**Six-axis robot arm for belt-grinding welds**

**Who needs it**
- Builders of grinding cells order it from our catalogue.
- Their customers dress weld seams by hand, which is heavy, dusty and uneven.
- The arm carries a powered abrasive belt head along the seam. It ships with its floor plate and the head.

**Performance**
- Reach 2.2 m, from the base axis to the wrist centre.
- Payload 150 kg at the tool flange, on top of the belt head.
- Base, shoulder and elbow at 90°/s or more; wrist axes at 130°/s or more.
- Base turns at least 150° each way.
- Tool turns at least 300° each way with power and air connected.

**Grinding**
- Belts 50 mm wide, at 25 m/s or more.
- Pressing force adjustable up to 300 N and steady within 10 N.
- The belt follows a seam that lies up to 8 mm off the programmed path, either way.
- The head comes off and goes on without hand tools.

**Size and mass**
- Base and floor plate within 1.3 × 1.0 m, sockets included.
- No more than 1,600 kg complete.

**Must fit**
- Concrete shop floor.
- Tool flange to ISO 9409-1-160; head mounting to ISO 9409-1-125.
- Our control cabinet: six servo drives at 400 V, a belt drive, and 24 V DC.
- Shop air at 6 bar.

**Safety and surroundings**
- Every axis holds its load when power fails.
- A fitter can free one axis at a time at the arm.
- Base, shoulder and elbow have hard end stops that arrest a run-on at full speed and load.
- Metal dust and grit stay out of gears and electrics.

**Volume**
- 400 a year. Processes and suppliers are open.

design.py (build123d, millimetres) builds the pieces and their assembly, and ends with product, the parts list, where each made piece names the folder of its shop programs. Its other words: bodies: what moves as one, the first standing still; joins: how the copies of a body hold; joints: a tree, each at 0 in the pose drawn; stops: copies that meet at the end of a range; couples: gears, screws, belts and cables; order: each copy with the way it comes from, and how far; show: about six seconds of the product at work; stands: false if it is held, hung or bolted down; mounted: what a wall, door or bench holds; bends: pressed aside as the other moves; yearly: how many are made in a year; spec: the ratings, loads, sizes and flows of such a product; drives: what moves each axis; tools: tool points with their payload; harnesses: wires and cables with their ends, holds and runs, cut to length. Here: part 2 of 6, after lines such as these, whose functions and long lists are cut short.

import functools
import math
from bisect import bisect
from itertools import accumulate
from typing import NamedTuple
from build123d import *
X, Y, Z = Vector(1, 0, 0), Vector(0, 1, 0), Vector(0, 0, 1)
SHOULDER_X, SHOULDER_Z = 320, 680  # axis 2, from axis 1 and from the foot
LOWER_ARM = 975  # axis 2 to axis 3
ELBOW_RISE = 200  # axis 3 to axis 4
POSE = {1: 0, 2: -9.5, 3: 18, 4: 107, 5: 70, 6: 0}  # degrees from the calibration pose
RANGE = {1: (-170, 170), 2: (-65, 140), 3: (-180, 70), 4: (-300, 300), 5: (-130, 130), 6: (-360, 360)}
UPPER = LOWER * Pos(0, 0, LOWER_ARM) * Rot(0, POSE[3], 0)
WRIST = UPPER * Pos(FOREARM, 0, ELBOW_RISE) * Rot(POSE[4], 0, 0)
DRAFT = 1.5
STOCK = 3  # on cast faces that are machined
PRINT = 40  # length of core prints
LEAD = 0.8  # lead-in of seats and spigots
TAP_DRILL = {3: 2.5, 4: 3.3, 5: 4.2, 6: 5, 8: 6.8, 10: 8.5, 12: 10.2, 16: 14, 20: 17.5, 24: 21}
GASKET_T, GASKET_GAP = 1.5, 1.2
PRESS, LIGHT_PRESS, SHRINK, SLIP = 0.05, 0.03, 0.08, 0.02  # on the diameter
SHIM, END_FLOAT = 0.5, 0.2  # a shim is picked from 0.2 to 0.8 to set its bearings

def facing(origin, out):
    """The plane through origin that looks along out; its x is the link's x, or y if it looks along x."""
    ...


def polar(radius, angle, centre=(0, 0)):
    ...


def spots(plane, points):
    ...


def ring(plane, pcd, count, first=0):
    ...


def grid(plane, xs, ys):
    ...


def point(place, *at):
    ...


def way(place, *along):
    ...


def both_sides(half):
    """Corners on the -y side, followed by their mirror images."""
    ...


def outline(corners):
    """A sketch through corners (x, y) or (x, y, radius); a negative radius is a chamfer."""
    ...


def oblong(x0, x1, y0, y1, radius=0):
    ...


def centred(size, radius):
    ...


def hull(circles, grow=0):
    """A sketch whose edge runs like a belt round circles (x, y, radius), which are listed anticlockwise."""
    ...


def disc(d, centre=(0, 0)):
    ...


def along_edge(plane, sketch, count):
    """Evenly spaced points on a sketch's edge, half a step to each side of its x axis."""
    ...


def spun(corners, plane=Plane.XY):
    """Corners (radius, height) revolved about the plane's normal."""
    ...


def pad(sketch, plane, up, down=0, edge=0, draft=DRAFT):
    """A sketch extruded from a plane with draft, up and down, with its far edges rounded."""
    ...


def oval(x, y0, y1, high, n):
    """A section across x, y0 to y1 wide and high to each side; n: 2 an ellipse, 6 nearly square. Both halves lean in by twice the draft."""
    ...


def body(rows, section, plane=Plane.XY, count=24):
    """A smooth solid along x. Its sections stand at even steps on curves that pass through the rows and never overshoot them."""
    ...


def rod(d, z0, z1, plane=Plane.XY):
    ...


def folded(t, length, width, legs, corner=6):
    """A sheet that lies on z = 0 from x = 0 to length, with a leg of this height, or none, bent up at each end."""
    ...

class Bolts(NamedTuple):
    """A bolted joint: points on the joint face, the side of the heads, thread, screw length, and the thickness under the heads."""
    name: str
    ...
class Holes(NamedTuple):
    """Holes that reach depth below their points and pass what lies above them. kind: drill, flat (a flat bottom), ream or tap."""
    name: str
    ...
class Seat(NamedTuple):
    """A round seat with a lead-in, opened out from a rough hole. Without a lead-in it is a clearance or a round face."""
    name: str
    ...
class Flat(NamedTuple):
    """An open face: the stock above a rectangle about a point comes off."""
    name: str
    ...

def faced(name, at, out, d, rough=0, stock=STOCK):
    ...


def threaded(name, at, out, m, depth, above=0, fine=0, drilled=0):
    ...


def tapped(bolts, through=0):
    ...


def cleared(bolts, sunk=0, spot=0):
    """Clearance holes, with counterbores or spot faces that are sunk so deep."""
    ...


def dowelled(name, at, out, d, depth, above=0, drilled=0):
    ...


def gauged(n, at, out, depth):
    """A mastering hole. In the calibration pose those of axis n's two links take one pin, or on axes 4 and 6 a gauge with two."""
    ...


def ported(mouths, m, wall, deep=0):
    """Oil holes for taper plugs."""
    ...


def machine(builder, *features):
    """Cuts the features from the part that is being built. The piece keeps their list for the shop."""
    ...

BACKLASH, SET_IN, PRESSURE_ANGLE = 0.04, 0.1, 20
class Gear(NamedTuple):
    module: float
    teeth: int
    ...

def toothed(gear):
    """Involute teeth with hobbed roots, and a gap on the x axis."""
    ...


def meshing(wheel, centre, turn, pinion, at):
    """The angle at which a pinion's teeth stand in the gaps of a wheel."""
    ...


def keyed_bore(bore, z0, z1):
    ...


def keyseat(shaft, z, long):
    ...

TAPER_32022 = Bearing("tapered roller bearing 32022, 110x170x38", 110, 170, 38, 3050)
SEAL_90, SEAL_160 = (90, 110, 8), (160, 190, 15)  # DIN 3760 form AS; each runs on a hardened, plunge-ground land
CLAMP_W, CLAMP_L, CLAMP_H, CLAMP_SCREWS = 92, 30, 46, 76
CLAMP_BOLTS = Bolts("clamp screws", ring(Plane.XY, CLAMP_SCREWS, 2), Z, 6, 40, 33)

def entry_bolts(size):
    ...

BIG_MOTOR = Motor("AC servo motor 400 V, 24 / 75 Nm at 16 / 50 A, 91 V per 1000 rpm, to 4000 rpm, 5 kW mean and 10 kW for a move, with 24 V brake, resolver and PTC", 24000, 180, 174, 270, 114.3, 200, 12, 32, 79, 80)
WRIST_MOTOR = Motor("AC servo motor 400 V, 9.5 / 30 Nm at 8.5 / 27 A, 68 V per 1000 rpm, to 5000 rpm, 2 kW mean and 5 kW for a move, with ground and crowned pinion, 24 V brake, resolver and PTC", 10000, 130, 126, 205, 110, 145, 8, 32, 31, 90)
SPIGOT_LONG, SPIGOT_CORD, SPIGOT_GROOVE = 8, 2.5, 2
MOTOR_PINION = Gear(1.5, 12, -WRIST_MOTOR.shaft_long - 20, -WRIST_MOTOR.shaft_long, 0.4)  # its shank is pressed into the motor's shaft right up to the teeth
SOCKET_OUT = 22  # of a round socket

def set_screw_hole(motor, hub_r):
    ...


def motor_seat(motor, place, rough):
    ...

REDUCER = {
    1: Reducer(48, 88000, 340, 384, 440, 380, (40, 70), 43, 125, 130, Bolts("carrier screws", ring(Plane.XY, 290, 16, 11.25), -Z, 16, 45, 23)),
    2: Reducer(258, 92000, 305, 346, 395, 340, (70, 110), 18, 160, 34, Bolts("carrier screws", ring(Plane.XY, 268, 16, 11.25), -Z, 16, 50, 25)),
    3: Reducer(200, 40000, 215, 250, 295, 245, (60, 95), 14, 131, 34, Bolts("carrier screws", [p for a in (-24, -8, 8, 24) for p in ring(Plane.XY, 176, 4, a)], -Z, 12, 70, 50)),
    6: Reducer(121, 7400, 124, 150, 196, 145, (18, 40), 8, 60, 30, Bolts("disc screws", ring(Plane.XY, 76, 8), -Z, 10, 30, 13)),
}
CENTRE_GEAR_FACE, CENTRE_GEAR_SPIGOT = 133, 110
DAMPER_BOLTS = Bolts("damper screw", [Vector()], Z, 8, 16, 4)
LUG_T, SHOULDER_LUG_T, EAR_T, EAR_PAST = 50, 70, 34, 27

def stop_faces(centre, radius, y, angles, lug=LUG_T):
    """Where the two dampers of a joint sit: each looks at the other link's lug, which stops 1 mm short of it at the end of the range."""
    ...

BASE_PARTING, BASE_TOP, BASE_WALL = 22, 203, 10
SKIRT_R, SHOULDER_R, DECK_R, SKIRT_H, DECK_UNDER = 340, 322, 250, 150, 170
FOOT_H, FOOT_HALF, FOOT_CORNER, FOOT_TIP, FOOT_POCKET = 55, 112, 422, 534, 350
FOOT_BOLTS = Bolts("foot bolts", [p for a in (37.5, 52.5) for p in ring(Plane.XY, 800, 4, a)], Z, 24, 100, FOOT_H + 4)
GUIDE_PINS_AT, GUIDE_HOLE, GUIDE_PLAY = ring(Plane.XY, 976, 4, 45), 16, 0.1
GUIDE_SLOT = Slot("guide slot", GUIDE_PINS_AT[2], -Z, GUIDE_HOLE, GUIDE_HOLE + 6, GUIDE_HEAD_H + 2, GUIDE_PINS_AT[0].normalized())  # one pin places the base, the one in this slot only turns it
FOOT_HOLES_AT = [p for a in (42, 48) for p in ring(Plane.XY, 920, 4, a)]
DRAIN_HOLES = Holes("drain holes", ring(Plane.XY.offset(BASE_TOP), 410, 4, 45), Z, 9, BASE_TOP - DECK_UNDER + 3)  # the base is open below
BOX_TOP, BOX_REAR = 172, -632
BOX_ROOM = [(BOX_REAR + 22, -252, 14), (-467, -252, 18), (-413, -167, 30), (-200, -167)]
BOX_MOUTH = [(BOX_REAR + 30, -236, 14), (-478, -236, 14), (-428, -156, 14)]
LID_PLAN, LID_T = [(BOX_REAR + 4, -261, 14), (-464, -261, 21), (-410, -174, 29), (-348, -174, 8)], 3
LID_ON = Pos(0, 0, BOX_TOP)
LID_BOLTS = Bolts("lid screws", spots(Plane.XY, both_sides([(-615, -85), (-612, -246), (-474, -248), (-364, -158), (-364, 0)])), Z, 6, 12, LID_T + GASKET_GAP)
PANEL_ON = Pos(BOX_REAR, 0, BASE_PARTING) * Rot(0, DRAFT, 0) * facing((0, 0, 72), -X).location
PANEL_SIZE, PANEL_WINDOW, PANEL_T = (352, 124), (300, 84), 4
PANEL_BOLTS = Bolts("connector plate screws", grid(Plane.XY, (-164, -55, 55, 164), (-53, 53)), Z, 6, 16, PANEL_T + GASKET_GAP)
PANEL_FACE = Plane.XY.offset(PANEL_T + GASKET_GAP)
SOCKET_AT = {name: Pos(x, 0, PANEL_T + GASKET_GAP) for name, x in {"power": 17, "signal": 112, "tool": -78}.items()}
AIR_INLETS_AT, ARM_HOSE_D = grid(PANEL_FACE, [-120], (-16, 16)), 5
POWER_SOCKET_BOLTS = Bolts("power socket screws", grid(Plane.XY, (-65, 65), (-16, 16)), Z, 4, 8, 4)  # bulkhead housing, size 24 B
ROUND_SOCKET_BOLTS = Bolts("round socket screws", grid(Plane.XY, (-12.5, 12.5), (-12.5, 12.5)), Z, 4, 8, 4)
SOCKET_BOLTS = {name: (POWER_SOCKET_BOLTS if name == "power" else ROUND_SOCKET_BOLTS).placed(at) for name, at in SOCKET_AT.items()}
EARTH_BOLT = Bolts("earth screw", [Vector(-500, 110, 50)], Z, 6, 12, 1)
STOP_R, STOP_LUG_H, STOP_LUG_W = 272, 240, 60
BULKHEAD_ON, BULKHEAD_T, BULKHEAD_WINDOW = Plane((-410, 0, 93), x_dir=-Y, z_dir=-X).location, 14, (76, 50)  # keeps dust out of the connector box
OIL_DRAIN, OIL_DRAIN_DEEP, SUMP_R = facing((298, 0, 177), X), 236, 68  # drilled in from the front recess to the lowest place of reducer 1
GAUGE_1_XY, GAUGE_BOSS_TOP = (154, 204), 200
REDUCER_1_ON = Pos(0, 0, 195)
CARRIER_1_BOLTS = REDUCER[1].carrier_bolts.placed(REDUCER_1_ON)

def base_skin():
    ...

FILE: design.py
@functools.cache
def base_rooms():
    inner, floor = SKIRT_R - BASE_WALL, BASE_PARTING + 9
    with BuildPart() as room:
        add(spun([(0, -PRINT), (inner - 3, -PRINT), (inner, BASE_PARTING), (SHOULDER_R - BASE_WALL, SKIRT_H - 3, 12), (DECK_R + 16, DECK_UNDER, 20), (52, DECK_UNDER, 8), (49, BASE_TOP + PRINT), (0, BASE_TOP + PRINT)]))
        add(pad(outline(both_sides(BOX_ROOM)), Plane.XY.offset(floor), BOX_TOP - 18 - floor))
        add(pad(outline(both_sides(BOX_MOUTH)), Plane.XY.offset(BOX_TOP - 30), 30 + PRINT))
        add(pad(centred(PANEL_WINDOW, 12), Plane(PANEL_ON).offset(-30), 34, draft=0))
        add(pad(oblong(284, 380, -56, 56, 20), facing((0, 0, 215), -Z), 162, edge=8, draft=3), mode=Mode.SUBTRACT)
        add(pad(oblong(44, 300, -16, 16), facing((0, 0, DECK_UNDER + 20), -Z), 30, edge=4, draft=0) - rod(104, 0, BASE_TOP), mode=Mode.SUBTRACT)  # rib round the oil drain
        add(pad(centred((380, 150), 0) - centred(BULKHEAD_WINDOW, 16), Plane(BULKHEAD_ON).offset(-BULKHEAD_T), BULKHEAD_T, draft=0), mode=Mode.SUBTRACT)
        add(pad(disc(28), facing(EARTH_BOLT.at[0], Z).offset(-25), 25), mode=Mode.SUBTRACT)
    return [room.part]


def make_base():
    seat = REDUCER_1_ON.position
    with BuildPart() as base:
        add(base_skin())
        add([*base_rooms(), Solid.make_cone(9.25, 0, 5.55, facing(OIL_DRAIN.offset(-OIL_DRAIN_DEEP).origin, -X))], mode=Mode.SUBTRACT)  # the drain ends in the drill's point
        machine(base,
                *[Flat("foot", p, -Z, 210, 210) for p in ring(Plane.XY, 830, 4, 45)],
                Flat("lid face", Vector(-495, 0, BOX_TOP), Z, 300, 550),
                Seat("carrier seat H7", Z * BASE_TOP, Z, REDUCER[1].carrier, BASE_TOP - seat.Z, 98),
                Seat("seal seat H8", seat, Z, *SEAL_90[1:], 98),
                *cleared(FOOT_BOLTS._replace(grip=FOOT_H), 2),
                *cleared(CARRIER_1_BOLTS, 12),
                *ported([OIL_DRAIN], 20, OIL_DRAIN_DEEP), Holes("sump hole", [seat + X * SUMP_R], Z, 10, seat.Z - OIL_DRAIN.origin.Z),
                *gauged(1, Vector(*GAUGE_1_XY, GAUGE_BOSS_TOP), Z, 16),
                Holes("foot holes", FOOT_HOLES_AT, Z, 10.5, STOCK + 1, FOOT_H + 2), DRAIN_HOLES,
                *dowelled("guide holes", GUIDE_PINS_AT, -Z, GUIDE_HOLE, FOOT_H + 3), GUIDE_SLOT,
                *tapped(LID_BOLTS.placed(LID_ON)), *tapped(PANEL_BOLTS.placed(PANEL_ON)), *tapped(entry_bolts("trunk").placed(BULKHEAD_ON), BULKHEAD_T), *tapped(EARTH_BOLT))
    return base.part


def make_lid():
    with BuildPart() as lid:
        extrude(Plane.XY.offset(GASKET_GAP) * outline(both_sides(LID_PLAN)), amount=LID_T)
        machine(lid, *cleared(LID_BOLTS))
    return lid.part


def make_lid_gasket():
    with BuildPart() as gasket:
        extrude(outline(both_sides(LID_PLAN)) - outline(both_sides(BOX_MOUTH)), amount=GASKET_T)
        machine(gasket, *cleared(LID_BOLTS))
    return gasket.part


def make_connector_plate():
    with BuildPart() as plate:
        extrude(PANEL_FACE * centred(PANEL_SIZE, 10), amount=-PANEL_T)
        extrude(SOCKET_AT["power"] * centred((113, 36), 3), amount=-PANEL_T, mode=Mode.SUBTRACT)
        machine(plate, *cleared(PANEL_BOLTS), Holes("round sockets", [SOCKET_AT[n].position for n in ("signal", "tool")], Z, 23.5, PANEL_T + 1),
                Holes("air inlets", AIR_INLETS_AT, Z, 12.5, PANEL_T + 1), *[hole for bolts in SOCKET_BOLTS.values() for hole in tapped(bolts, PANEL_T)])
    return plate.part


def make_connector_gasket():
    with BuildPart() as gasket:
        extrude(centred(PANEL_SIZE, 10) - centred(PANEL_WINDOW, 12), amount=GASKET_T)
        machine(gasket, *cleared(PANEL_BOLTS))
    return gasket.part


SOCKET_BACK = 18  # where the wires leave a panel socket


def make_power_socket():
    with BuildPart() as socket:
        extrude(centred((140, 43), 4), amount=POWER_SOCKET_BOLTS.grip)
        extrude(centred((120, 43), 5), amount=28)
        extrude(centred((112, 35), 3), amount=-SOCKET_BACK)
        extrude(Plane.XY.offset(14) * centred((112, 35), 3), amount=14, mode=Mode.SUBTRACT)
        machine(socket, *cleared(POWER_SOCKET_BOLTS))
    return socket.part


def make_round_socket():
    with BuildPart() as socket:
        extrude(centred((34, 34), 4), amount=ROUND_SOCKET_BOLTS.grip)
        add(spun([(0, -SOCKET_BACK), (11.5, -SOCKET_BACK, -1), (11.5, SOCKET_OUT), (9.5, SOCKET_OUT), (9.5, 10), (0, 10)]))
        machine(socket, *cleared(ROUND_SOCKET_BOLTS))
    return socket.part


def make_air_inlet():
    with BuildPart() as inlet:
        with BuildSketch():
            RegularPolygon(8.5, 6, major_radius=False)
        extrude(amount=5)
        add(spun([(2, -SOCKET_BACK), (5, -SOCKET_BACK), (5, -13), (6, -12), (6, 14, -1), (2, 14)]))
    return inlet.part


# ---------------------------------------------------------------- frame, with the drives of axes 1 and 2
FRAME_UNDER = REDUCER_1_ON.position.Z + REDUCER[1].flange[1]
FRAME_R, FRAME_RIM, FRAME_TOP = 228, 338, 390
WHEEL_1 = Gear(2.5, 116, CENTRE_GEAR_FACE, CENTRE_GEAR_FACE + 24)
PINION_1 = Gear(2.5, 32, -BIG_MOTOR.shaft_long, 28 - BIG_MOTOR.shaft_long)
WHEEL_1_BOLTS = Bolts("wheel screws", ring(Plane.XY.offset(CENTRE_GEAR_FACE), 138, 8), Z, 8, 25, 12)
CASE_1_BOLTS = Bolts("reducer 1 screws", ring(Plane.XY.offset(FRAME_UNDER), 412, 24, 7.5), -Z, 12, 50, 30)
MOTOR_1_ON = Plane((-WHEEL_1.r - PINION_1.r, 0, 405), x_dir=Y, z_dir=Z).location
AXIS_2 = facing((SHOULDER_X, 0, SHOULDER_Z), Y)
MOTOR_2_Y, CARRIER_2_Y, CARRIER_2_MOUTH = 125, 20, 13  # reducer 2's case turns 5 from the cast face round its seat
MOTOR_2_ON = AXIS_2.offset(MOTOR_2_Y).location * Rot(0, 0, 180)
REDUCER_2_ON = facing((0, CARRIER_2_Y, 0), -Y).location  # from axis 2
CARRIER_2_BOLTS = REDUCER[2].carrier_bolts.placed(Pos(AXIS_2.origin) * REDUCER_2_ON)
CHEEK_R, CHEEK_NEAR, CHEEK_FAR, CHEEK_DISH = 225, -30, 62, 47
COLUMN = [(76, 340), (215, 290), (323, 345, 40), (493, 545), (330, 700), (74, 700)]
BAY_ON, BAY_SIZE, BAY_RIM, BAY_DEEP = facing((190, 176, 452), Y).location, (212, 144), 16, 104  # the boards' recess
BAY_MOUTH = tuple(size - 2 * BAY_RIM for size in BAY_SIZE)
BAY_BOLTS = Bolts("board cover screws", grid(Plane.XY, (-97, 0, 97), (-64, 64)), Z, 6, 12, LID_T + GASKET_GAP)
ENTRY_X, ENTRY_Y, ENTRY_W, ENTRY_DEEP, ENTRY_BORE = -98.5, -24, 40, 40, 18  # the cables' notch in its rim
STOP_PIN_ON, STOP_PIN_D, STOP_PIN_IN, STOP_PIN_OUT, STOP_BOSS_R = Pos(STOP_R, 0, 272), 36, 54, 58, 36
STOP_PIN_BOLT = Bolts("stop pin screw", [Vector(0, -STOP_PIN_D / 2 + 2, 30)], -Y, 12, 30, 16)
BRACKET_PAD_Z, BRACKET_T, BRACKET_FOOT = 402, 6, 76
BRACKET_BOLTS = Bolts("bracket screws", grid(Plane.XY, [60], (-18, 18)), Z, 8, 20, BRACKET_T)
BRACKET_ON = {"axis": Pos(-5, -CLAMP_H / 2, BRACKET_PAD_Z) * Rot(0, 0, -90), "hose": Pos(40, -192, BRACKET_PAD_Z) * Rot(0, 0, 50)}
BRACKET_RISE = {"axis": 280, "hose": 100}  # the trunk twists over 0.55 m of axis 1
FORK_PADS_X, FORK_PAD_Y = (-120, 120), 221
FRAME_TOOLING = Holes("tooling holes", spots(Plane.XZ, [(98, 548), (345, 425), (385, 452)]), Y, 9, 32, 32)
FORK_PAD_HOLES = Holes("upright tooling holes", grid(Plane.XY.offset(FRAME_RIM), (-GAUGE_1_XY[0], GAUGE_1_XY[0]), (188, GAUGE_1_XY[1])), Z, 8, FRAME_RIM - FRAME_UNDER)
FRAME_PLUGS = [facing((0, FRAME_R, 322), Y), facing((-30, 120, FRAME_TOP - 6), Z)]
SHOULDER_PLUGS = [facing(AXIS_2.origin + Y * 82 + out * 118, out) for out in (Z, (X - Z).normalized())]
SHOULDER_STOP_R, SHOULDER_LUG_ANGLE = 260, 25
GAUGE_2_R, GAUGE_EAR_HALF = 252, 26
GAUGE_2_AT = way(Rot(0, SHOULDER_LUG_ANGLE, 0), Z * GAUGE_2_R)  # from axis 2: an ear of the cheek, over the lower arm's lug
SHOULDER_DAMPERS = stop_faces(AXIS_2.origin, SHOULDER_STOP_R - 10, -62, [a + SHOULDER_LUG_ANGLE for a in RANGE[2]], SHOULDER_LUG_T)
# A run-on at full speed, reach and load brings 2.3 kJ and 250 kN to a damper. Each buttress is drawn from its damper: outward, and away from the lug.
BUTTRESSES = [[(-64, 0, 6), (31, 0, 6), (31, 24, 20), (-173, 194, 6), (-198, 162, 6), (-130, 80, 120)], [(-64, 0, 6), (31, 0, 6), (52, 40, 30), (52, 150, 6), (20, 150, 6), (-64, 44, 20)]]
BUTTRESS_TOE = [(-50, 10), (-10, 10), (-40, -40), (-50, -40)]  # blends its face into the cheek's rim
BUTTRESS_Y, BUTTRESS_FULL, BUTTRESS_SLOPE, SHOULDER_SWING_R = (-90, 34), 70, 26, 205
BUTTRESS_HOLES_AT = grid(Plane.XZ.offset(-BUTTRESS_Y[1]), [82], (720, 745))
FRONT_RIB, DECK_RIB, DECK_RIB_Y, RIB_T = [(296, 329, 4), (306, 321, 4), (498, 547, 4), (488, 555, 4)], [(-12, 376), (92, 376), (92, 520)], 88, 14
DECK_BOSSES_AT, DECK_DOME_AT = grid(Plane.XZ.offset(-212), (-22, 46), [362]), Vector(12, 222, 358)
RATING_PAD = (-62, -18, 282, 304)
RIM_HOLES = [facing((*polar(FRAME_R, a), 288), Vector(polar(1, a))) for a in (-70, -54)]
TUBE_BOLTS = Bolts("cable tube screws", ring(Plane.XY.offset(FRAME_TOP), 112, 6), Z, 6, 16, 5)


def bracket_clamp(kind):
    return Plane((0, 0, BRACKET_RISE[kind]), x_dir=-Y, z_dir=-X).location


def stop_buttress(seat, plan):
    """It overhangs the reducer behind its damper, and slopes from there into the cheek and the column."""
    near, far = BUTTRESS_Y
    behind = way(seat, -Z).project_to_plane(Plane.XZ).normalized()
    face = seat.position.project_to_plane(Plane.XZ) + behind * seat.position.Y * math.tan(math.radians(DRAFT))
    plane = Plane(face, x_dir=way(seat, X), z_dir=Y)
    side = round(plane.y_dir.dot(behind))
    with BuildPart() as buttress:
        add(pad(outline([(out, side * back, r) for out, back, r in plan]), plane, far, -near, edge=4))
        split(bisect_by=Plane(face + behind * BUTTRESS_FULL + Y * near, z_dir=behind * math.tan(math.radians(BUTTRESS_SLOPE)) - Y), keep=Keep.BOTTOM)
        add(spun([(0, near - 1), (SHOULDER_SWING_R + 2, near - 1), (SHOULDER_SWING_R, -2), (0, -2)], AXIS_2), mode=Mode.SUBTRACT)
        add(pad(outline([(out, side * back) for out, back in BUTTRESS_TOE]), plane, far - 6, -CHEEK_NEAR - 7, edge=3))
    return buttress.part


@functools.cache
def frame_skin():
    bay, motor, under = BAY_ON.position, MOTOR_1_ON.position, STOP_PIN_ON.position.Z
    wide, high = (size / 2 + 5 for size in BAY_SIZE)
    with BuildPart() as skin:
        add(spun([(0, FRAME_UNDER - STOCK), (FRAME_R, FRAME_UNDER - STOCK), (FRAME_R, FRAME_RIM + 4, 14), (168, FRAME_TOP - 6, 30), (72, FRAME_TOP - 6), (69, FRAME_TOP + STOCK), (0, FRAME_TOP + STOCK)]))
        add(pad(outline(COLUMN), Plane.XZ, 24, 30, edge=9))
        add(spun([(0, CHEEK_NEAR), (CHEEK_R - 1, CHEEK_NEAR, 6), (CHEEK_R, 0), (CHEEK_R - 2, CHEEK_FAR, 8), (CHEEK_R - 22, CHEEK_FAR, 6), (CHEEK_R - 28, 36, 8), (165, 36, 8),
                  (152, CHEEK_DISH, 5), (119, CHEEK_DISH), (117, MOTOR_2_Y + STOCK), (0, MOTOR_2_Y + STOCK)], AXIS_2))
        add(pad(oblong(bay.X - wide, bay.X + wide, bay.Z - high - 30, bay.Z + high, 22), Plane.XZ, 1, bay.Y + STOCK))
        add(pad(outline([(-100, 290), (-225, 290, 20), (-282, 370, 30), (-282, motor.Z + 5, 6), (-88, motor.Z + 5, 6)]), Plane.XZ, 94, 94, edge=3))
        add(spun([(0, under - STOCK), (STOP_BOSS_R, under - STOCK), (STOP_BOSS_R, 385, 12), (0, 385)], facing((STOP_R, 0, 0), Z)))
        add(pad(oblong(-42, 116, -BRACKET_PAD_Z, -320, 8), facing((0, -68, 0), Y), 1, 110, draft=0))
        for x in FORK_PADS_X:  # for fork-lift pockets
            add(pad(oblong(x - 55, x + 55, FRAME_UNDER + 3, FRAME_RIM, 12), Plane.XZ, 1, FORK_PAD_Y))
        add([stop_buttress(*stop) for stop in zip(SHOULDER_DAMPERS, BUTTRESSES)])
        add([pad(outline(FRONT_RIB), Plane.XZ, 10, CHEEK_FAR - 10, edge=2), pad(outline(DECK_RIB), Plane.XZ.offset(-DECK_RIB_Y), RIB_T / 2, RIB_T / 2, edge=4)])
        add([*[pad(disc(18), facing(at, Y).offset(-40), 40) for at in DECK_BOSSES_AT], pad(disc(32), facing(DECK_DOME_AT, Y).offset(-50), 50, edge=12)])
        add(pad(oblong(*RATING_PAD, 4), Plane.XZ.offset(14 - FRAME_R), 1, 14))
        add(pad(hull([(CHEEK_R - 12, 0, 28), (GAUGE_2_R, 0, 17)]), Plane(AXIS_2.origin, x_dir=GAUGE_2_AT, z_dir=Y), GAUGE_EAR_HALF, GAUGE_EAR_HALF, edge=3))
    return skin.part


@functools.cache
def frame_rooms():
    motor = MOTOR_1_ON.position
    with BuildPart() as gears:
        add(spun([(0, FRAME_UNDER - 10), (186, FRAME_UNDER - 10), (186, 308), (204, 311, 5), (204, 338, 8), (160, 369, 20), (41, 369), (41, FRAME_TOP + 10), (0, FRAME_TOP + 10)]))
        add(spun([(0, 318), (49, 318, 4), (52, 380), (52, motor.Z + 12), (0, motor.Z + 12)], facing((motor.X, 0, 0), Z)))
    floor = CARRIER_2_Y - STOCK
    shoulder = spun([(0, CHEEK_NEAR - PRINT), (176, CHEEK_NEAR - PRINT), (180, CHEEK_NEAR), (178, CARRIER_2_MOUTH, 3), (149, CARRIER_2_MOUTH), (148, floor), (78, floor), (78, 88, 12), (53, 100),
                     (51, MOTOR_2_Y + PRINT), (0, MOTOR_2_Y + PRINT)], AXIS_2)
    pocket = pad(outline([(98, 404, 12), (290, 404, 12), (290, 450, 12), (165, 510, 12), (98, 510, 12)]), Plane.XZ, 24 + PRINT, 54)  # behind the recess
    return [gears.part, shoulder, pocket, pad(centred(BAY_MOUTH, 10), Plane(BAY_ON).offset(STOCK), PRINT, BAY_DEEP + STOCK, edge=3, draft=1)]


def make_frame():
    bay = Plane(BAY_ON)
    with BuildPart() as frame:
        add(frame_skin())
        add(frame_rooms(), mode=Mode.SUBTRACT)
        machine(frame,
                faced("reducer 1 face", Z * FRAME_UNDER, -Z, 2 * FRAME_R + 6, 368),
                Seat("reducer 1 seat H7", Z * FRAME_UNDER, -Z, REDUCER[1].spigot, REDUCER[1].spigot_long + 3, 368),
                faced("stop pin face", STOP_PIN_ON.position, -Z, 2 * STOP_BOSS_R + 4), Seat("stop pin seat H8", STOP_PIN_ON.position, -Z, STOP_PIN_D, STOP_PIN_IN + 1),
                Flat("motor 1 face", MOTOR_1_ON.position, Z, 204, 200, 5), *motor_seat(BIG_MOTOR, MOTOR_1_ON, 100),
                Flat("cable tube face", Z * FRAME_TOP, Z, 131, 131, corner=25), Seat("cable tube seat H7", Z * FRAME_TOP, Z, SEAL_90[0], 23, 78), *tapped(TUBE_BOLTS),
                Seat("carrier 2 seat H7", AXIS_2.origin + Y * CARRIER_2_MOUTH, -Y, REDUCER[2].carrier, CARRIER_2_Y - CARRIER_2_MOUTH, 152),
                faced("motor 2 face", MOTOR_2_ON.position, Y, 240, 98), *motor_seat(BIG_MOTOR, MOTOR_2_ON, 98),
                Flat("board cover face", bay.origin, Y, BAY_SIZE[0] + 14, BAY_SIZE[1] + 16),
                Flat("cable notch", bay.from_local_coords((ENTRY_X, ENTRY_Y, -ENTRY_DEEP)), Y, 56, ENTRY_W, ENTRY_DEEP),
                *cleared(CARRIER_2_BOLTS, 3), *tapped(CASE_1_BOLTS), *tapped(BAY_BOLTS.placed(BAY_ON)), *tapped(BATTERY_BOLTS.placed(BAY_ON * BATTERY_ON)),
                *cleared(STOP_PIN_BOLT.placed(STOP_PIN_ON), 5),
                *gauged(1, Vector(*GAUGE_1_XY, FRAME_RIM), Z, FRAME_RIM - FRAME_UNDER), *gauged(2, AXIS_2.origin + GAUGE_2_AT + Y * GAUGE_EAR_HALF, Y, 2 * GAUGE_EAR_HALF + 2),
                *[hole for on in BRACKET_ON.values() for hole in tapped(BRACKET_BOLTS.placed(on))],
                *[hole for on in SHOULDER_DAMPERS for hole in tapped(DAMPER_BOLTS.placed(on))],
                *threaded("board posts", [point(BAY_ON * on) for on in FLOOR_POSTS_ON], Y, 4, 10),
                *threaded("fork pocket screws", [Vector(side * x, FORK_PAD_Y, z) for side in (-1, 1) for x in (86, 110, 134) for z in (288, 318)], Y, 12, 12),
                *ported(FRAME_PLUGS, 20, 32, 28), *ported(SHOULDER_PLUGS, 20, 56), FRAME_TOOLING, FORK_PAD_HOLES,
                *threaded("equipment holes", DECK_BOSSES_AT, Y, 6, 10), *threaded("equipment holes", BUTTRESS_HOLES_AT, Y, 6, 10),
                *[hole for mouth in RIM_HOLES for hole in threaded("equipment holes", [mouth.origin], mouth.z_dir, 6, 8)])
    return frame.part


def make_cable_tube():
    """Guards the harness inside reducer 1 and keeps the oil from it."""
    r, top = SEAL_90[0] / 2 - 0.02, FRAME_TOP + TUBE_BOLTS.grip
    with BuildPart() as tube:
        add(spun([(38, DECK_UNDER + 4, -2.5), (r, DECK_UNDER + 4, -2), (r, FRAME_TOP), (64, FRAME_TOP), (64, top, -LEAD), (38, top, -2.5)]))
        machine(tube, *cleared(TUBE_BOLTS))
    return tube.part


def make_stop_pin():
    r = STOP_PIN_D / 2 - 0.03
    with BuildPart() as pin:
        add(spun([(0, -STOP_PIN_OUT), (r, -STOP_PIN_OUT, -2), (r, STOP_PIN_IN, -1), (0, STOP_PIN_IN)]))
        machine(pin, *threaded("screw hole", STOP_PIN_BOLT.at, -Y, STOP_PIN_BOLT.m, STOP_PIN_D + 2, 2))
    return pin.part


def make_wheel_1():
    web = WHEEL_1.z0 + WHEEL_1_BOLTS.grip
    r, rim = CENTRE_GEAR_SPIGOT / 2, WHEEL_1.r - 14
    with BuildPart() as wheel:
        add(toothed(WHEEL_1))
        add(spun([(0, WHEEL_1.z0), (r + LEAD, WHEEL_1.z0), (r, WHEEL_1.z0 + LEAD), (r, web), (rim - 4, web), (rim, WHEEL_1.z1), (0, WHEEL_1.z1)]), mode=Mode.SUBTRACT)
        machine(wheel, *cleared(WHEEL_1_BOLTS))
    return wheel.part


def make_pinion_1():
    with BuildPart() as pinion:
        add([toothed(PINION_1), spun([(0, PINION_1.z1), (26, PINION_1.z1), (26, -18, -1), (0, -18)])])
        add(keyed_bore(BIG_MOTOR.shaft, PINION_1.z0, -18), mode=Mode.SUBTRACT)
        machine(pinion, *set_screw_hole(BIG_MOTOR, 26))
    return pinion.part


def make_bracket(kind):
    with BuildPart() as bracket:
        add(folded(BRACKET_T, BRACKET_FOOT, CLAMP_W + 4, (BRACKET_RISE[kind] + CLAMP_L / 2 + 2, 0), 10))
        machine(bracket, *cleared(BRACKET_BOLTS), *tapped(CLAMP_BOLTS.placed(bracket_clamp(kind)), BRACKET_T))
    return bracket.part


# ---------------------------------------------------------------- boards and their cover
BOARD_T = 1.6


class Board(NamedTuple):
    x: float
    size: tuple
    z: float
    screw: int

    @property
    def on(self):
        return Pos(self.x, 0, self.z)

    @property
    def bolts(self):
        return Bolts("board screws", grid(Plane.XY, *[(6 - size / 2, size / 2 - 6) for size in self.size]), Z, 4, self.screw, BOARD_T)


# The brake release board hangs on the cover: its spacers keep the buttons 0.9 clear of the membrane, and it comes off with the cover to bare the battery.
FLOOR_POST, COVER_POST, POST = 10, 11, {4: (7, 8), 6: (10, 10)}  # hexagon and stud, by thread
BOARDS = {"measurement": Board(-32, (104, 100), FLOOR_POST - BAY_DEEP, 8), "brake": Board(54, (60, 100), GASKET_GAP - COVER_POST - BOARD_T, 6)}
FLOOR_POSTS_ON = [BOARDS["measurement"].on * Pos(p - Z * FLOOR_POST) for p in BOARDS["measurement"].bolts.at]
COVER_POSTS_ON = [BOARDS["brake"].on * Pos(p + Z * BOARD_T) for p in BOARDS["brake"].bolts.at]
BUTTONS_AT = [(8, 14 * k - 35) for k in range(6)]
GUARD_SIZE, GUARD_WINDOW, GUARD_T = (62, 104), (20, 86), 3
GUARD_ON = Pos(BOARDS["brake"].x, 0, LID_T + GASKET_GAP)
GUARD_BOLTS = Bolts("button guard screws", [p - Z * LID_T for p in BOARDS["brake"].bolts.at], Z, 4, 12, LID_T + GASKET_GAP + GUARD_T)
HATCH_ON, HATCH_SIZE, HATCH_WINDOW = Pos(-34, 8, LID_T + GASKET_GAP), (64, 72), (40, 48)  # over the measurement board's test pads
HATCH_BOLTS = Bolts("hatch screws", grid(Plane.XY, (-26, 26), (-30, 30)), Z, 4, 10, LID_T + GASKET_GAP)
VENT_ON, VENT_THREAD = Pos(10, -42, LID_T + GASKET_GAP), (12, 1, 6)  # size, pitch and length
BATTERY_ON, BATTERY_SIZE = Pos(54, 0, -BAY_DEEP), (36, 58, 20)
BATTERY_BOLTS = Bolts("battery screws", grid(Plane.XY, [0], (-36, 36)), Z, 4, 10, 3)


def make_board(name):
    with BuildPart() as board:
        extrude(centred(BOARDS[name].size, 5), amount=BOARD_T)
        machine(board, Holes("screw holes", BOARDS[name].bolts.at, Z, 4.3, 1, BOARD_T))
    return board.part


def make_post(m, length):
    flats, stud = POST[m]
    with BuildPart() as post:
        with BuildSketch():
            RegularPolygon(flats / 2, 6, major_radius=False)
        extrude(amount=length)
        add(rod(m, -stud, 0))
        add(rod(m, length - stud, length), mode=Mode.SUBTRACT)
    return post.part


def make_battery():
    with BuildPart() as battery:
        add(pad(centred(BATTERY_SIZE, 5), Plane.XY, BATTERY_SIZE[2], edge=3, draft=0))
        extrude(centred((14, 84), 5), amount=BATTERY_BOLTS.grip)
        machine(battery, *cleared(BATTERY_BOLTS))
    return battery.part


def button_window():
    return Pos(BUTTONS_AT[0][0], 0) * centred(GUARD_WINDOW, 8)


def make_board_cover():
    with BuildPart() as cover:
        extrude(Plane.XY.offset(GASKET_GAP) * centred(BAY_SIZE, 12), amount=LID_T)
        extrude(GUARD_ON * button_window(), amount=-LID_T, mode=Mode.SUBTRACT)
        extrude(HATCH_ON * centred(HATCH_WINDOW, 6), amount=-LID_T, mode=Mode.SUBTRACT)
        machine(cover, *cleared(BAY_BOLTS), *cleared(GUARD_BOLTS.placed(GUARD_ON)), *tapped(HATCH_BOLTS.placed(HATCH_ON), LID_T),
                *threaded("vent", [VENT_ON.position], Z, VENT_THREAD[0], VENT_THREAD[2], fine=VENT_THREAD[1]))
    return cover.part


def make_vent():
    m, _, long = VENT_THREAD
    with BuildPart() as vent:
        with BuildSketch():
            RegularPolygon(8.5, 6, major_radius=False)
        extrude(amount=3)
        add(spun([(0, -long), (m / 2, -long, -0.6), (m / 2, 0), (8, 0), (8, 7, 2), (0, 7)]))
    return vent.part


def make_hatch():
    with BuildPart() as hatch:
        extrude(Plane.XY.offset(GASKET_GAP) * centred(HATCH_SIZE, 6), amount=LID_T)
        machine(hatch, *cleared(HATCH_BOLTS))
    return hatch.part


def make_hatch_gasket():
    with BuildPart() as gasket:
        extrude(centred(HATCH_SIZE, 6) - centred(HATCH_WINDOW, 6), amount=GASKET_T)
        machine(gasket, *cleared(HATCH_BOLTS))
    return gasket.part


def make_board_gasket():
    with BuildPart() as gasket:
        extrude(centred(BAY_SIZE, 12) - centred(BAY_MOUTH, 10), amount=GASKET_T)
        machine(gasket, *cleared(BAY_BOLTS))
    return gasket.part


def make_button_guard():
    with BuildPart() as guard:
        extrude(Plane.XY.offset(GASKET_GAP) * (centred(GUARD_SIZE, 7) - button_window()), amount=GUARD_T)
        machine(guard, *cleared(GUARD_BOLTS))
    return guard.part


def make_button_membrane():
    """Keeps grit out of the recess; a pip stands over each button, below the guard's face."""
    with BuildPart() as membrane:
        extrude(centred(GUARD_SIZE, 7), amount=GASKET_T)
        with Locations(*BUTTONS_AT):
            add(spun([(0, 0), (5.5, 0), (4.5, 3.2, 1), (0, 3.2)]))
        add(cleared(GUARD_BOLTS)[0].cutters(), mode=Mode.SUBTRACT)
    return membrane.part


def make_cable_entry():
    """The braid ends outside it. Each wire is bedded in potting compound before the halves close, so that the bore is filled."""
    with BuildPart() as entry:
        extrude(centred((18.6, ENTRY_W), 0), amount=-ENTRY_DEEP)
        for x in (-10.8, 10.8):
            extrude(Pos(x, 0) * centred((3, ENTRY_W + 8), 0), amount=-ENTRY_DEEP - 4)
        add(rod(ENTRY_BORE, -17, 17, facing((0, 0, -ENTRY_DEEP / 2), X)), mode=Mode.SUBTRACT)
    return entry.part


# ---------------------------------------------------------------- lower arm
ARM_PLANE = Plane((0, 0, 0), x_dir=Z, z_dir=-X)
ARM_ROWS = [(-158, -180, -118, 22, 2.5), (-146, -200, -112, 64, 3), (-110, -214, -108, 116, 3.5), (-55, -221, -106, 151, 4), (10, -224, -105, 162, 4.5), (150, -228, -104, 154, 5),
            (320, -246, -116, 136, 5), (490, -280, -152, 120, 5), (660, -308, -186, 108, 5), (830, -326, -203, 104, 4.5), (975, -322, -204, 114, 3.5), (1040, -305, -205, 96, 3),
            (1078, -278, -207, 54, 2.8), (1090, -252, -211, 18, 2.5)]  # height; outer and inner face; half width; fullness
ARM_WALL = 11
ARM_ROOM_ROWS = [(z, y0 + ARM_WALL, y1 - ARM_WALL, half - ARM_WALL, n) for z, y0, y1, half, n in ARM_ROWS[2:-2]]
CARRIER_3_Y = -95
REDUCER_3_ON = facing((0, CARRIER_3_Y, 0), -Y).location  # from axis 3
CASE_ON = {2: REDUCER_2_ON, 3: Pos(0, 0, LOWER_ARM) * REDUCER_3_ON}
HUB_FACE = {n: Plane(CASE_ON[n]).offset(REDUCER[n].flange[1]) for n in (2, 3)}
HUB = {2: (200, 34, 168, 70), 3: (152, 30, 123, 54)}  # flange radius and thickness, drum radius and depth
# Where the arm covers the flange, the screws go in from the reducer's side.
HUB_OUTER_BOLTS = {2: Bolts("shoulder screws", spots(HUB_FACE[2], [polar(184, 172.5 + 15 * k) for k in range(14)]), -Y, 12, 55, 33),
                   3: Bolts("elbow screws", spots(HUB_FACE[3], [polar(136, 33.75 + 22.5 * k) for k in range(8)]), -Y, 10, 50, 29)}
HUB_INNER_BOLTS = {2: Bolts("shoulder threads", spots(HUB_FACE[2], [polar(184, 22.5 + 15 * k) for k in range(10)]), Y, 12, 60, 40),
                   3: Bolts("elbow threads", spots(HUB_FACE[3], [polar(136, 213.75 + 22.5 * k) for k in range(8)]), Y, 10, 50, 35)}
ARM_WINDOWS = [(118, 124, 72, -228), (890, 104, 76, -326)]  # height, width, length along the arm, outer face
ARM_CLAMPS = [Plane(at, x_dir=-X, z_dir=-Y).location for at in ((0, -238, 196), (0, -331, 800))]
ARM_BOSSES_AT = [Vector(48, -246, 262), Vector(28, -313, 650)]
ARM_TOOLING = Holes("tooling holes", [*ARM_BOSSES_AT, *ring(Plane(ARM_CLAMPS[1]).offset(STOCK), 40, 2)], -Y, 10.5, 142)
ARM_DAMPER = Plane((122, -220, 516), x_dir=Z, z_dir=X).location
ELBOW_STOP_R, ELBOW_LUG_ANGLE = 187, 90
ELBOW_DAMPERS = [facing(Vector(ELBOW_STOP_R - 1, -166, LOWER_ARM) + out * (LUG_T / 2), out).location for out in (Z, -Z)]
ELBOW_STOPS = stop_faces((0, 0, 0), ELBOW_STOP_R, -158, [ELBOW_LUG_ANGLE - a for a in RANGE[3][::-1]])
GAUGE_3_AT = point(ELBOW_STOPS[0], -18, 0, -EAR_T / 2).project_to_plane(Plane.XZ)  # from axis 3: an ear of the hub, over the arm housing's upper stop
SHOULDER_LUG_Y, ELBOW_EAR_Y = (-160, -38), (-217, -191)
SHOULDER_LUG_ON, SHOULDER_LUG_R = ARM_PLANE.rotated((0, SHOULDER_LUG_ANGLE, 0)), (SHOULDER_STOP_R - 44, SHOULDER_STOP_R + 20)
LUG_ROOT = [(-66, -112, 4), (-30, -90, 4), (30, -90, 4), (43, -102, 12), (41, -156, 12), (20, -174, 4), (-66, -130, 4)]  # flares into the arm
LUG_BACKING = [(-20, -90), (-20, -118), (50, -136), (110, -140, 20), (146, -186), (170, -186), (170, -90)]  # thickens the walls that the lug stands on
SHOULDER_RIBS = {40: [(100, -221), (171, -208, 30), (171, -120), (100, -120)], -92: [(60, -214), (139, -201, 30), (139, -120), (60, -120)]}  # across the front of the hub, by height


def arm_hub(n):
    flange_r, flange_t, drum_r, deep = HUB[n]
    return spun([(0, -STOCK), (flange_r, -STOCK), (flange_r, flange_t + 1, 3), (drum_r, flange_t + 1, 3), (drum_r - 2, deep, 18), (0, deep + 4)], HUB_FACE[n].rotated((0, 90, 0)))


@functools.cache
def arm_skin():
    with BuildPart() as skin:
        add(body(ARM_ROWS, oval, ARM_PLANE, 44))
        add([arm_hub(2), arm_hub(3)])
        add(pad(oblong(*SHOULDER_LUG_R, *SHOULDER_LUG_Y, 10), SHOULDER_LUG_ON, SHOULDER_LUG_T / 2, SHOULDER_LUG_T / 2, edge=4))
        add(pad(outline(LUG_ROOT), Plane(GAUGE_2_AT, x_dir=-SHOULDER_LUG_ON.z_dir, z_dir=GAUGE_2_AT), 31, 39, edge=3))
        lug = outline([(100, -262), (160, -244, 20), (ELBOW_STOP_R + 22, -205, 20), (ELBOW_STOP_R + 22, -142, 8), (162, -140, 6), (160, -195), (100, -195)])
        add(pad(lug, Plane.XY.offset(LOWER_ARM), LUG_T / 2, LUG_T / 2, draft=0))
        add([pad(outline(rib), Plane.XY.offset(z), 6, 6, edge=3, draft=0) for z, rib in SHOULDER_RIBS.items()])
        add(pad(oblong(LOWER_ARM + HUB[3][0] - 10, LOWER_ARM + GAUGE_3_AT.Z + 14, *ELBOW_EAR_Y, 6), ARM_PLANE, 15 - GAUGE_3_AT.X, 5, edge=3))
        for at in (clamp.position for clamp in ARM_CLAMPS):
            add(pad(oblong(at.Z - 20, at.Z + 20, at.Y - STOCK, at.Y + 22, 6), ARM_PLANE, 52, 52, edge=3))
        for at in ARM_BOSSES_AT:
            add(pad(oblong(at.Z - 14, at.Z + 14, at.Y - 1, at.Y + 20, 8), ARM_PLANE, 6, at.X + 14, edge=4))
        add(pad(oblong(-33, 33, -31, 31, 9), Plane(ARM_DAMPER).offset(-40), 40, edge=3))
    return skin.part

@functools.cache
def arm_rooms():
    with BuildPart() as hollow:
        add(body(ARM_ROOM_ROWS, oval, ARM_PLANE))
        add([arm_hub(2), arm_hub(3), pad(outline(LUG_BACKING), Plane.XY.offset(GAUGE_2_AT.Z), 62, 70, draft=0)], mode=Mode.SUBTRACT)
        for z, wide, long, y in ARM_WINDOWS:
            add(pad(hull([(side * (wide - long) / 2, 0, long / 2) for side in (-1, 1)]), facing((0, y + 34, z), -Y), 34 + PRINT))
    oil_rooms = [spun([(0, -10), (drum_r - 16, -10), (drum_r - 16, deep - 12, 3), (0, deep - 9)], HUB_FACE[n]) for n, (_, _, drum_r, deep) in HUB.items()]
    return [hollow.part, *oil_rooms]


def make_lower_arm():
    hubs = [feature for n, face in HUB_FACE.items() for feature in (
        faced(f"reducer {n} face", face.origin, Y, 2 * HUB[n][0] + 4, 2 * HUB[n][2] - 36),
        Seat(f"reducer {n} seat H7", face.origin, Y, REDUCER[n].spigot, REDUCER[n].spigot_long + 1, 2 * HUB[n][2] - 36),
        *cleared(HUB_OUTER_BOLTS[n], 3), *tapped(HUB_INNER_BOLTS[n]))]
    clamps = [feature for on in ARM_CLAMPS for feature in (Flat("clamp face", on.position, -Y, 116, 48), *tapped(CLAMP_BOLTS.placed(on)))]
    with BuildPart() as arm:
        add(arm_skin())
        add(arm_rooms(), mode=Mode.SUBTRACT)
        machine(arm, *hubs, *clamps, *tapped(DAMPER_BOLTS.placed(ARM_DAMPER), 18), *[hole for on in ELBOW_DAMPERS for hole in tapped(DAMPER_BOLTS.placed(on))], ARM_TOOLING,
                *gauged(2, GAUGE_2_AT + Y * SHOULDER_LUG_Y[1], Y, 20), *gauged(3, GAUGE_3_AT + Vector(0, ELBOW_EAR_Y[0], LOWER_ARM), -Y, ELBOW_EAR_Y[1] - ELBOW_EAR_Y[0] + 2))
    return arm.part


# ---------------------------------------------------------------- spur trains of axes 4 and 5: z from the floor of the gear room
def corner(a, to_a, b, to_b):
    """The point at these distances from a and b, on the right of the line from a to b."""
    base = math.dist(a, b)
    return polar(to_a, math.degrees(math.atan2(b[1] - a[1], b[0] - a[0]) - math.acos((to_a**2 + base**2 - to_b**2) / (2 * to_a * base))), a)


class Layshaft(NamedTuple):
    """A hollow pinion shaft runs on a fixed axle, on two needle cages and between two thrust washers."""
    axle: float
    bore: float
    cage: float
    washer: float
    ease: float


# At the axes' peak torques the flanks bear 1420 MPa at most, and the roots 550.
CAST_GAP = 4  # from all that turns to the cast floors and covers
FIRST_WHEEL = {n: Gear(MOTOR_PINION.module, teeth, CAST_GAP, CAST_GAP + 18, -MOTOR_PINION.shift) for n, teeth in ((4, 79), (5, 91))}
SECOND_PINION = Gear(3, 19, CAST_GAP, CAST_GAP + 44)
SECOND_WHEEL = Gear(2, 87, SECOND_PINION.z1, SECOND_PINION.z1 + 24, -0.5)
FIRST_PINION = Gear(2, 17, SECOND_WHEEL.z0 - 2, SECOND_WHEEL.z1, -SECOND_WHEEL.shift)
MAIN_WHEEL = {n: Gear(3, teeth, SECOND_PINION.z0 + 1, SECOND_PINION.z1 - 1) for n, teeth in ((4, 88), (5, 58))}
FIRST_KEY, SECOND_KEY = keyseat(36, 12, 14), keyseat(49, 60, 20)  # they only back up the shrink fits, which bear 550 and 1300 Nm against 118 and 605
FIRST_NECK = (30, FIRST_WHEEL[4].z1 + 4, FIRST_PINION.z0)  # the hob and the grinding wheel run out in it
LAYSHAFTS = {"First": Layshaft(16, 20, 17, 28, 0.03), "Second": Layshaft(25, 30, 26, 40, 0.04)}
WASHER_T, SHAFT_ENDS, CAGE_FLOAT = 1.5, (-1.5, SECOND_WHEEL.z1), 0.4
SHAFT_FLOAT = 0.5  # between the thrust washers: the widths that set it stray by 0.48 at worst, and spur gears make no thrust
THROW, AXLE_FOOT, AXLE_JOURNAL, AXLE_HEAD = 0.2, -14.5, 42, (48, 3)  # an axle's raceway lies one throw off its foot and journal
TRAIN_DEPTH, MOTOR_WALL = SECOND_WHEEL.z1 + CAST_GAP, 28  # floor to the cover; floor to the motor's flange
CAP_Z, CAP_D, CAP_T, CAP_GAP = TRAIN_DEPTH + 15, 78, 4, 0.3  # the axle is turned with a pin spanner until its mesh is free of play; its head stands proud, and the cap clamps it
CAP_BOLTS = Bolts("cap screws", ring(Plane.XY.offset(CAP_Z), 62, 2), Z, 6, 16, CAP_T + CAP_GAP)
AXLE_NECK, AXLE_STOCK = CAP_Z + CAP_GAP - AXLE_HEAD[1], 2 * THROW + 0.1
AXLE_RING_Z, AXLE_RACE = AXLE_NECK - 1.7, (SHAFT_ENDS[0] - 1, SHAFT_ENDS[1] + SHAFT_FLOAT + WASHER_T)
FLOOR_4, FLOOR_5 = -172, 114
TRAIN = {4: facing((FLOOR_4, 0, ELBOW_RISE), -X), 5: facing((0, FLOOR_5, 0), Y)}
SPAN = {n: (*(wheel.r + pinion.r - SET_IN * wheel.module for wheel, pinion in ((MAIN_WHEEL[n], SECOND_PINION), (SECOND_WHEEL, FIRST_PINION))), FIRST_WHEEL[n].r + MOTOR_PINION.r) for n in (4, 5)}
MOTOR_XY = {4: (198, 42), 5: (-sum(SPAN[5]), 0)}
FIRST_XY = {4: corner((0, 0), 200, MOTOR_XY[4], SPAN[4][2]), 5: (-sum(SPAN[5][:2]), 0)}
SECOND_XY = {4: corner(FIRST_XY[4], SPAN[4][1], (0, 0), SPAN[4][0]), 5: (-SPAN[5][0], 0)}
FLIP = Rot(180, 0, 0)
TRAIN_MOTOR_ON = {n: TRAIN[n].location * Pos(*MOTOR_XY[n], -MOTOR_WALL) * Rot(0, 180, 0) for n in (4, 5)}


def train_places(n):
    """The second shaft, the first shaft and the rotor, each turned so that its teeth mesh."""
    second = meshing(MAIN_WHEEL[n], (0, 0), {4: -POSE[4], 5: POSE[5]}[n], SECOND_PINION, SECOND_XY[n])
    first = meshing(SECOND_WHEEL, SECOND_XY[n], second, FIRST_PINION, FIRST_XY[n])
    rotor = meshing(FIRST_WHEEL[n], FIRST_XY[n], first, MOTOR_PINION, MOTOR_XY[n])
    floor = {4: UPPER, 5: WRIST}[n] * TRAIN[n].location
    return floor * Pos(*SECOND_XY[n]) * Rot(0, 0, second), floor * Pos(*FIRST_XY[n]) * Rot(0, 0, first), floor * Pos(*MOTOR_XY[n], -MOTOR_WALL) * Rot(0, 0, rotor) * FLIP


def axles_on(n):
    """Where the axles' journals stand: x looks at the wheel that the pinion drives, so a turn of the axle moves the raceway along x."""
    lines = {"First": (FIRST_XY[n], SECOND_XY[n]), "Second": (SECOND_XY[n], (0, 0))}
    return {kind: Plane(at, x_dir=Vector(to) - Vector(at), z_dir=Z).location * Pos(0, THROW) for kind, (at, to) in lines.items()}


def floor_seats(n):
    """Each axle's foot stands below a recess, which centres the washer and the shaft until the axle is in."""
    deep, places = WASHER_T - SHAFT_ENDS[0], [(LAYSHAFTS[kind], TRAIN[n].location * on) for kind, on in axles_on(n).items()]
    return [seat for size, on in places for seat in (
        Seat("washer recess", on.position, way(on, Z), size.washer + 2, deep, lead=0),
        Seat("axle seat H7", point(on, -Z * deep), way(on, Z), size.axle - 1, 0.5 - AXLE_FOOT - deep))]


def cover_seats(n, joint, stock=STOCK):
    """The axles' seats in a cover whose joint lies so far above the floor."""
    return [feature for on in (Pos(0, 0, -joint) * on for on in axles_on(n).values()) for feature in (
        faced("cap face", point(on, Z * CAP_Z), Z, CAP_D + 12, stock=stock),
        Seat("head recess", point(on, Z * CAP_Z), Z, AXLE_HEAD[0] + 1, CAP_Z - AXLE_NECK, lead=0),
        Seat("axle seat H7", point(on, Z * AXLE_NECK), Z, AXLE_JOURNAL, AXLE_NECK - TRAIN_DEPTH + 1, lead=0.5), *tapped(CAP_BOLTS.placed(on), CAP_Z - TRAIN_DEPTH))]


def shaft_bore(size, lower=0, upper=0):
    """Two raceways, with a land between them that parts the cages. One is eased by what a shrunk-on wheel closes it."""
    (z0, z1), land, deep = SHAFT_ENDS, size.bore / 2 - 1.5, size.cage + CAGE_FLOAT
    foot, top = (size.bore + lower) / 2, (size.bore + upper) / 2
    return spun([(0, z0), (foot + 0.4, z0), (foot, z0 + 0.4), (foot, z0 + deep), (land, z0 + deep), (land, z1 - deep), (top, z1 - deep), (top, z1 - 0.4), (top + 0.4, z1), (0, z1)])


def make_first_shaft():
    size, seat, wheel, (neck, collar, teeth) = LAYSHAFTS["First"], FIRST_KEY.at.X + PRESS / 2, FIRST_WHEEL[4], FIRST_NECK
    with BuildPart() as shaft:
        add(toothed(FIRST_PINION))
        add(spun([(0, SHAFT_ENDS[0]), (size.washer / 2, SHAFT_ENDS[0], -0.5), (size.washer / 2, wheel.z0 - 0.5), (seat, wheel.z0 - 0.5, -0.5), (seat, wheel.z1), (FIRST_PINION.tip, wheel.z1),
                  (FIRST_PINION.tip, collar), (neck / 2, collar), (neck / 2, teeth), (0, teeth)]))
        add(shaft_bore(size, lower=size.ease), mode=Mode.SUBTRACT)
        machine(shaft, FIRST_KEY)
    return shaft.part


def make_second_shaft():
    size, seat, (z0, z1) = LAYSHAFTS["Second"], SECOND_KEY.at.X + SHRINK / 2, SHAFT_ENDS
    with BuildPart() as shaft:
        add([toothed(SECOND_PINION), spun([(0, z0), (size.washer / 2, z0, -0.5), (size.washer / 2, SECOND_PINION.z1), (seat, SECOND_PINION.z1), (seat, z1, -0.5), (0, z1)])])
        add(shaft_bore(size, upper=size.ease), mode=Mode.SUBTRACT)
        machine(shaft, SECOND_KEY)
    return shaft.part


def make_train_axle(kind, blank=False):
    """In the blank, the raceway is still concentric, and thick enough to hold the finished one."""
    d, top = LAYSHAFTS[kind].axle, CAP_Z + CAP_GAP
    foot, journal, head, groove = (d - 1 - SLIP) / 2, (AXLE_JOURNAL - SLIP) / 2, AXLE_HEAD[0] / 2, AXLE_JOURNAL / 2 - SPIGOT_GROOVE
    (low, high), under_ring = AXLE_RACE, 2 * AXLE_RING_Z - AXLE_NECK
    with BuildPart() as axle:
        add(spun([(0, AXLE_FOOT), (foot, AXLE_FOOT, -1.2), (foot, low), (0, low)]))
        add(rod(d + AXLE_STOCK, low, high) if blank else rod(d, low, high, facing((0, -THROW, 0), Z)))
        add(spun([(0, high), (journal, high, -0.5), (journal, under_ring), (groove, under_ring), (groove, AXLE_NECK), (head, AXLE_NECK), (head, top, -0.3), (0, top)]))
        machine(axle, Holes("spanner holes", ring(Plane.XY.offset(top), 28, 2), Z, 4, 5))
    return axle.part


def make_axle_cap():
    with BuildPart() as cap:
        extrude(Plane.XY.offset(CAP_Z + CAP_GAP) * disc(CAP_D), amount=CAP_T)
        machine(cap, *cleared(CAP_BOLTS))
    return cap.part


def make_wheel(gear, key):
    with BuildPart() as wheel:
        add(toothed(gear))
        add(keyed_bore(2 * key.at.X, gear.z0, gear.z1), mode=Mode.SUBTRACT)
    return wheel.part


# ---------------------------------------------------------------- arm housing, with the drives of axes 3 and 4
AXIS_3, AXIS_4 = facing((0, 0, 0), Y), facing((0, 0, ELBOW_RISE), X)
HOUSING_FRONT, HOUSING_REAR, NOSE_R, BULB_R = 150, -215, 112, 172
CASE_PLAN = [(0, 0, BULB_R - 2), (*FIRST_XY[4], 88), (*MOTOR_XY[4], 88), (*SECOND_XY[4], 115)]
CASE_RIM, CASE_DEEP = 23, FLOOR_4 - HOUSING_REAR
ELBOW_DISC_R, ELBOW_DISC_NEAR = 128, -103
MOTOR_3_ON = AXIS_3.offset(4).location
CARRIER_3_BOLTS = REDUCER[3].carrier_bolts.placed(REDUCER_3_ON)
ELBOW_PLUGS = [facing(out * (ELBOW_DISC_R - 1.5) - Y * 60, out) for out in ((-X - Z).normalized(), (X - Z).normalized())]
CASE_PLUGS = [facing(p, X) for p in spots(TRAIN[4].offset(-MOTOR_WALL - STOCK), [(178, -84), (240, -58)])]
HOUSING_TOOLING = [Holes("tooling holes", spots(Plane.XZ, [(140, 14), (131, 56)]), Y, 9, 100, 22), Holes("tooling holes", spots(Plane.XZ, [(11, 330)]), Y, 10.5, 73, 72)]
MOTOR_4_TOOLING = Holes("tooling holes", WRIST_MOTOR.bolts.placed(TRAIN_MOTOR_ON[4]).at, X, TAP_DRILL[8], MOTOR_WALL + 2, STOCK + 1)  # motor 4's screw holes go through
FRONT_BEARING_X, REAR_BEARING_X = 92, FLOOR_4 - MAIN_WHEEL[4].z0 + SHIM + TAPER_32022.wide  # the cups' shoulders
TOP_PAD_Z, TOP_PAD_Y, LIFTING_EYE_AT = 342, 72, Vector(-112, 0, 384)
HOUSING_CLAMPS = [Plane(AXIS_4.from_local_coords((*polar(r, a), 98)), x_dir=-X, z_dir=(0, *polar(1, a))).location for r, a in ((136, 128), (124, 44))]
CASE_CLAMP = Plane((-180, 292, 192), x_dir=Z, z_dir=Y).location
DRESS_ON, DRESS_T = Plane((0, TOP_PAD_Y, 0), x_dir=Z, z_dir=Y).location, 6
DRESS_PLAN = [(315, -26, 6), (470, 44, 30), (522, 48, 8), (522, 84, 8), (468, 92, 30), (312, 42, 6)]
DRESS_BOLTS = Bolts("dress bracket screws", spots(Plane.XY, [(327, -4), (325, 26)]), Z, 8, 20, DRESS_T)
CASE_COVER_ON = TRAIN[4].offset(CASE_DEEP).location
CASE_COVER_H, CASE_DOME_H, COVER_WALL, SEAL_SUNK = 46, 80, 8, 6
CASE_COVER_SPOTS = along_edge(Plane.XY, hull(CASE_PLAN, -CASE_RIM / 2), 16)
CASE_DOWELS_AT, COVER_DOWEL = CASE_COVER_SPOTS[1::8], (6, 16)
CASE_COVER_BOLTS = Bolts("gear case screws", [p for p in CASE_COVER_SPOTS if p not in CASE_DOWELS_AT], Z, 8, 35, 20)
CASE_DRAIN = facing((0, 100, 74), Z)
COVER_ENTRY_ON = Plane((0, 0, CASE_DOME_H), x_dir=-Y, z_dir=Z).location  # shuts the arm tube against dust
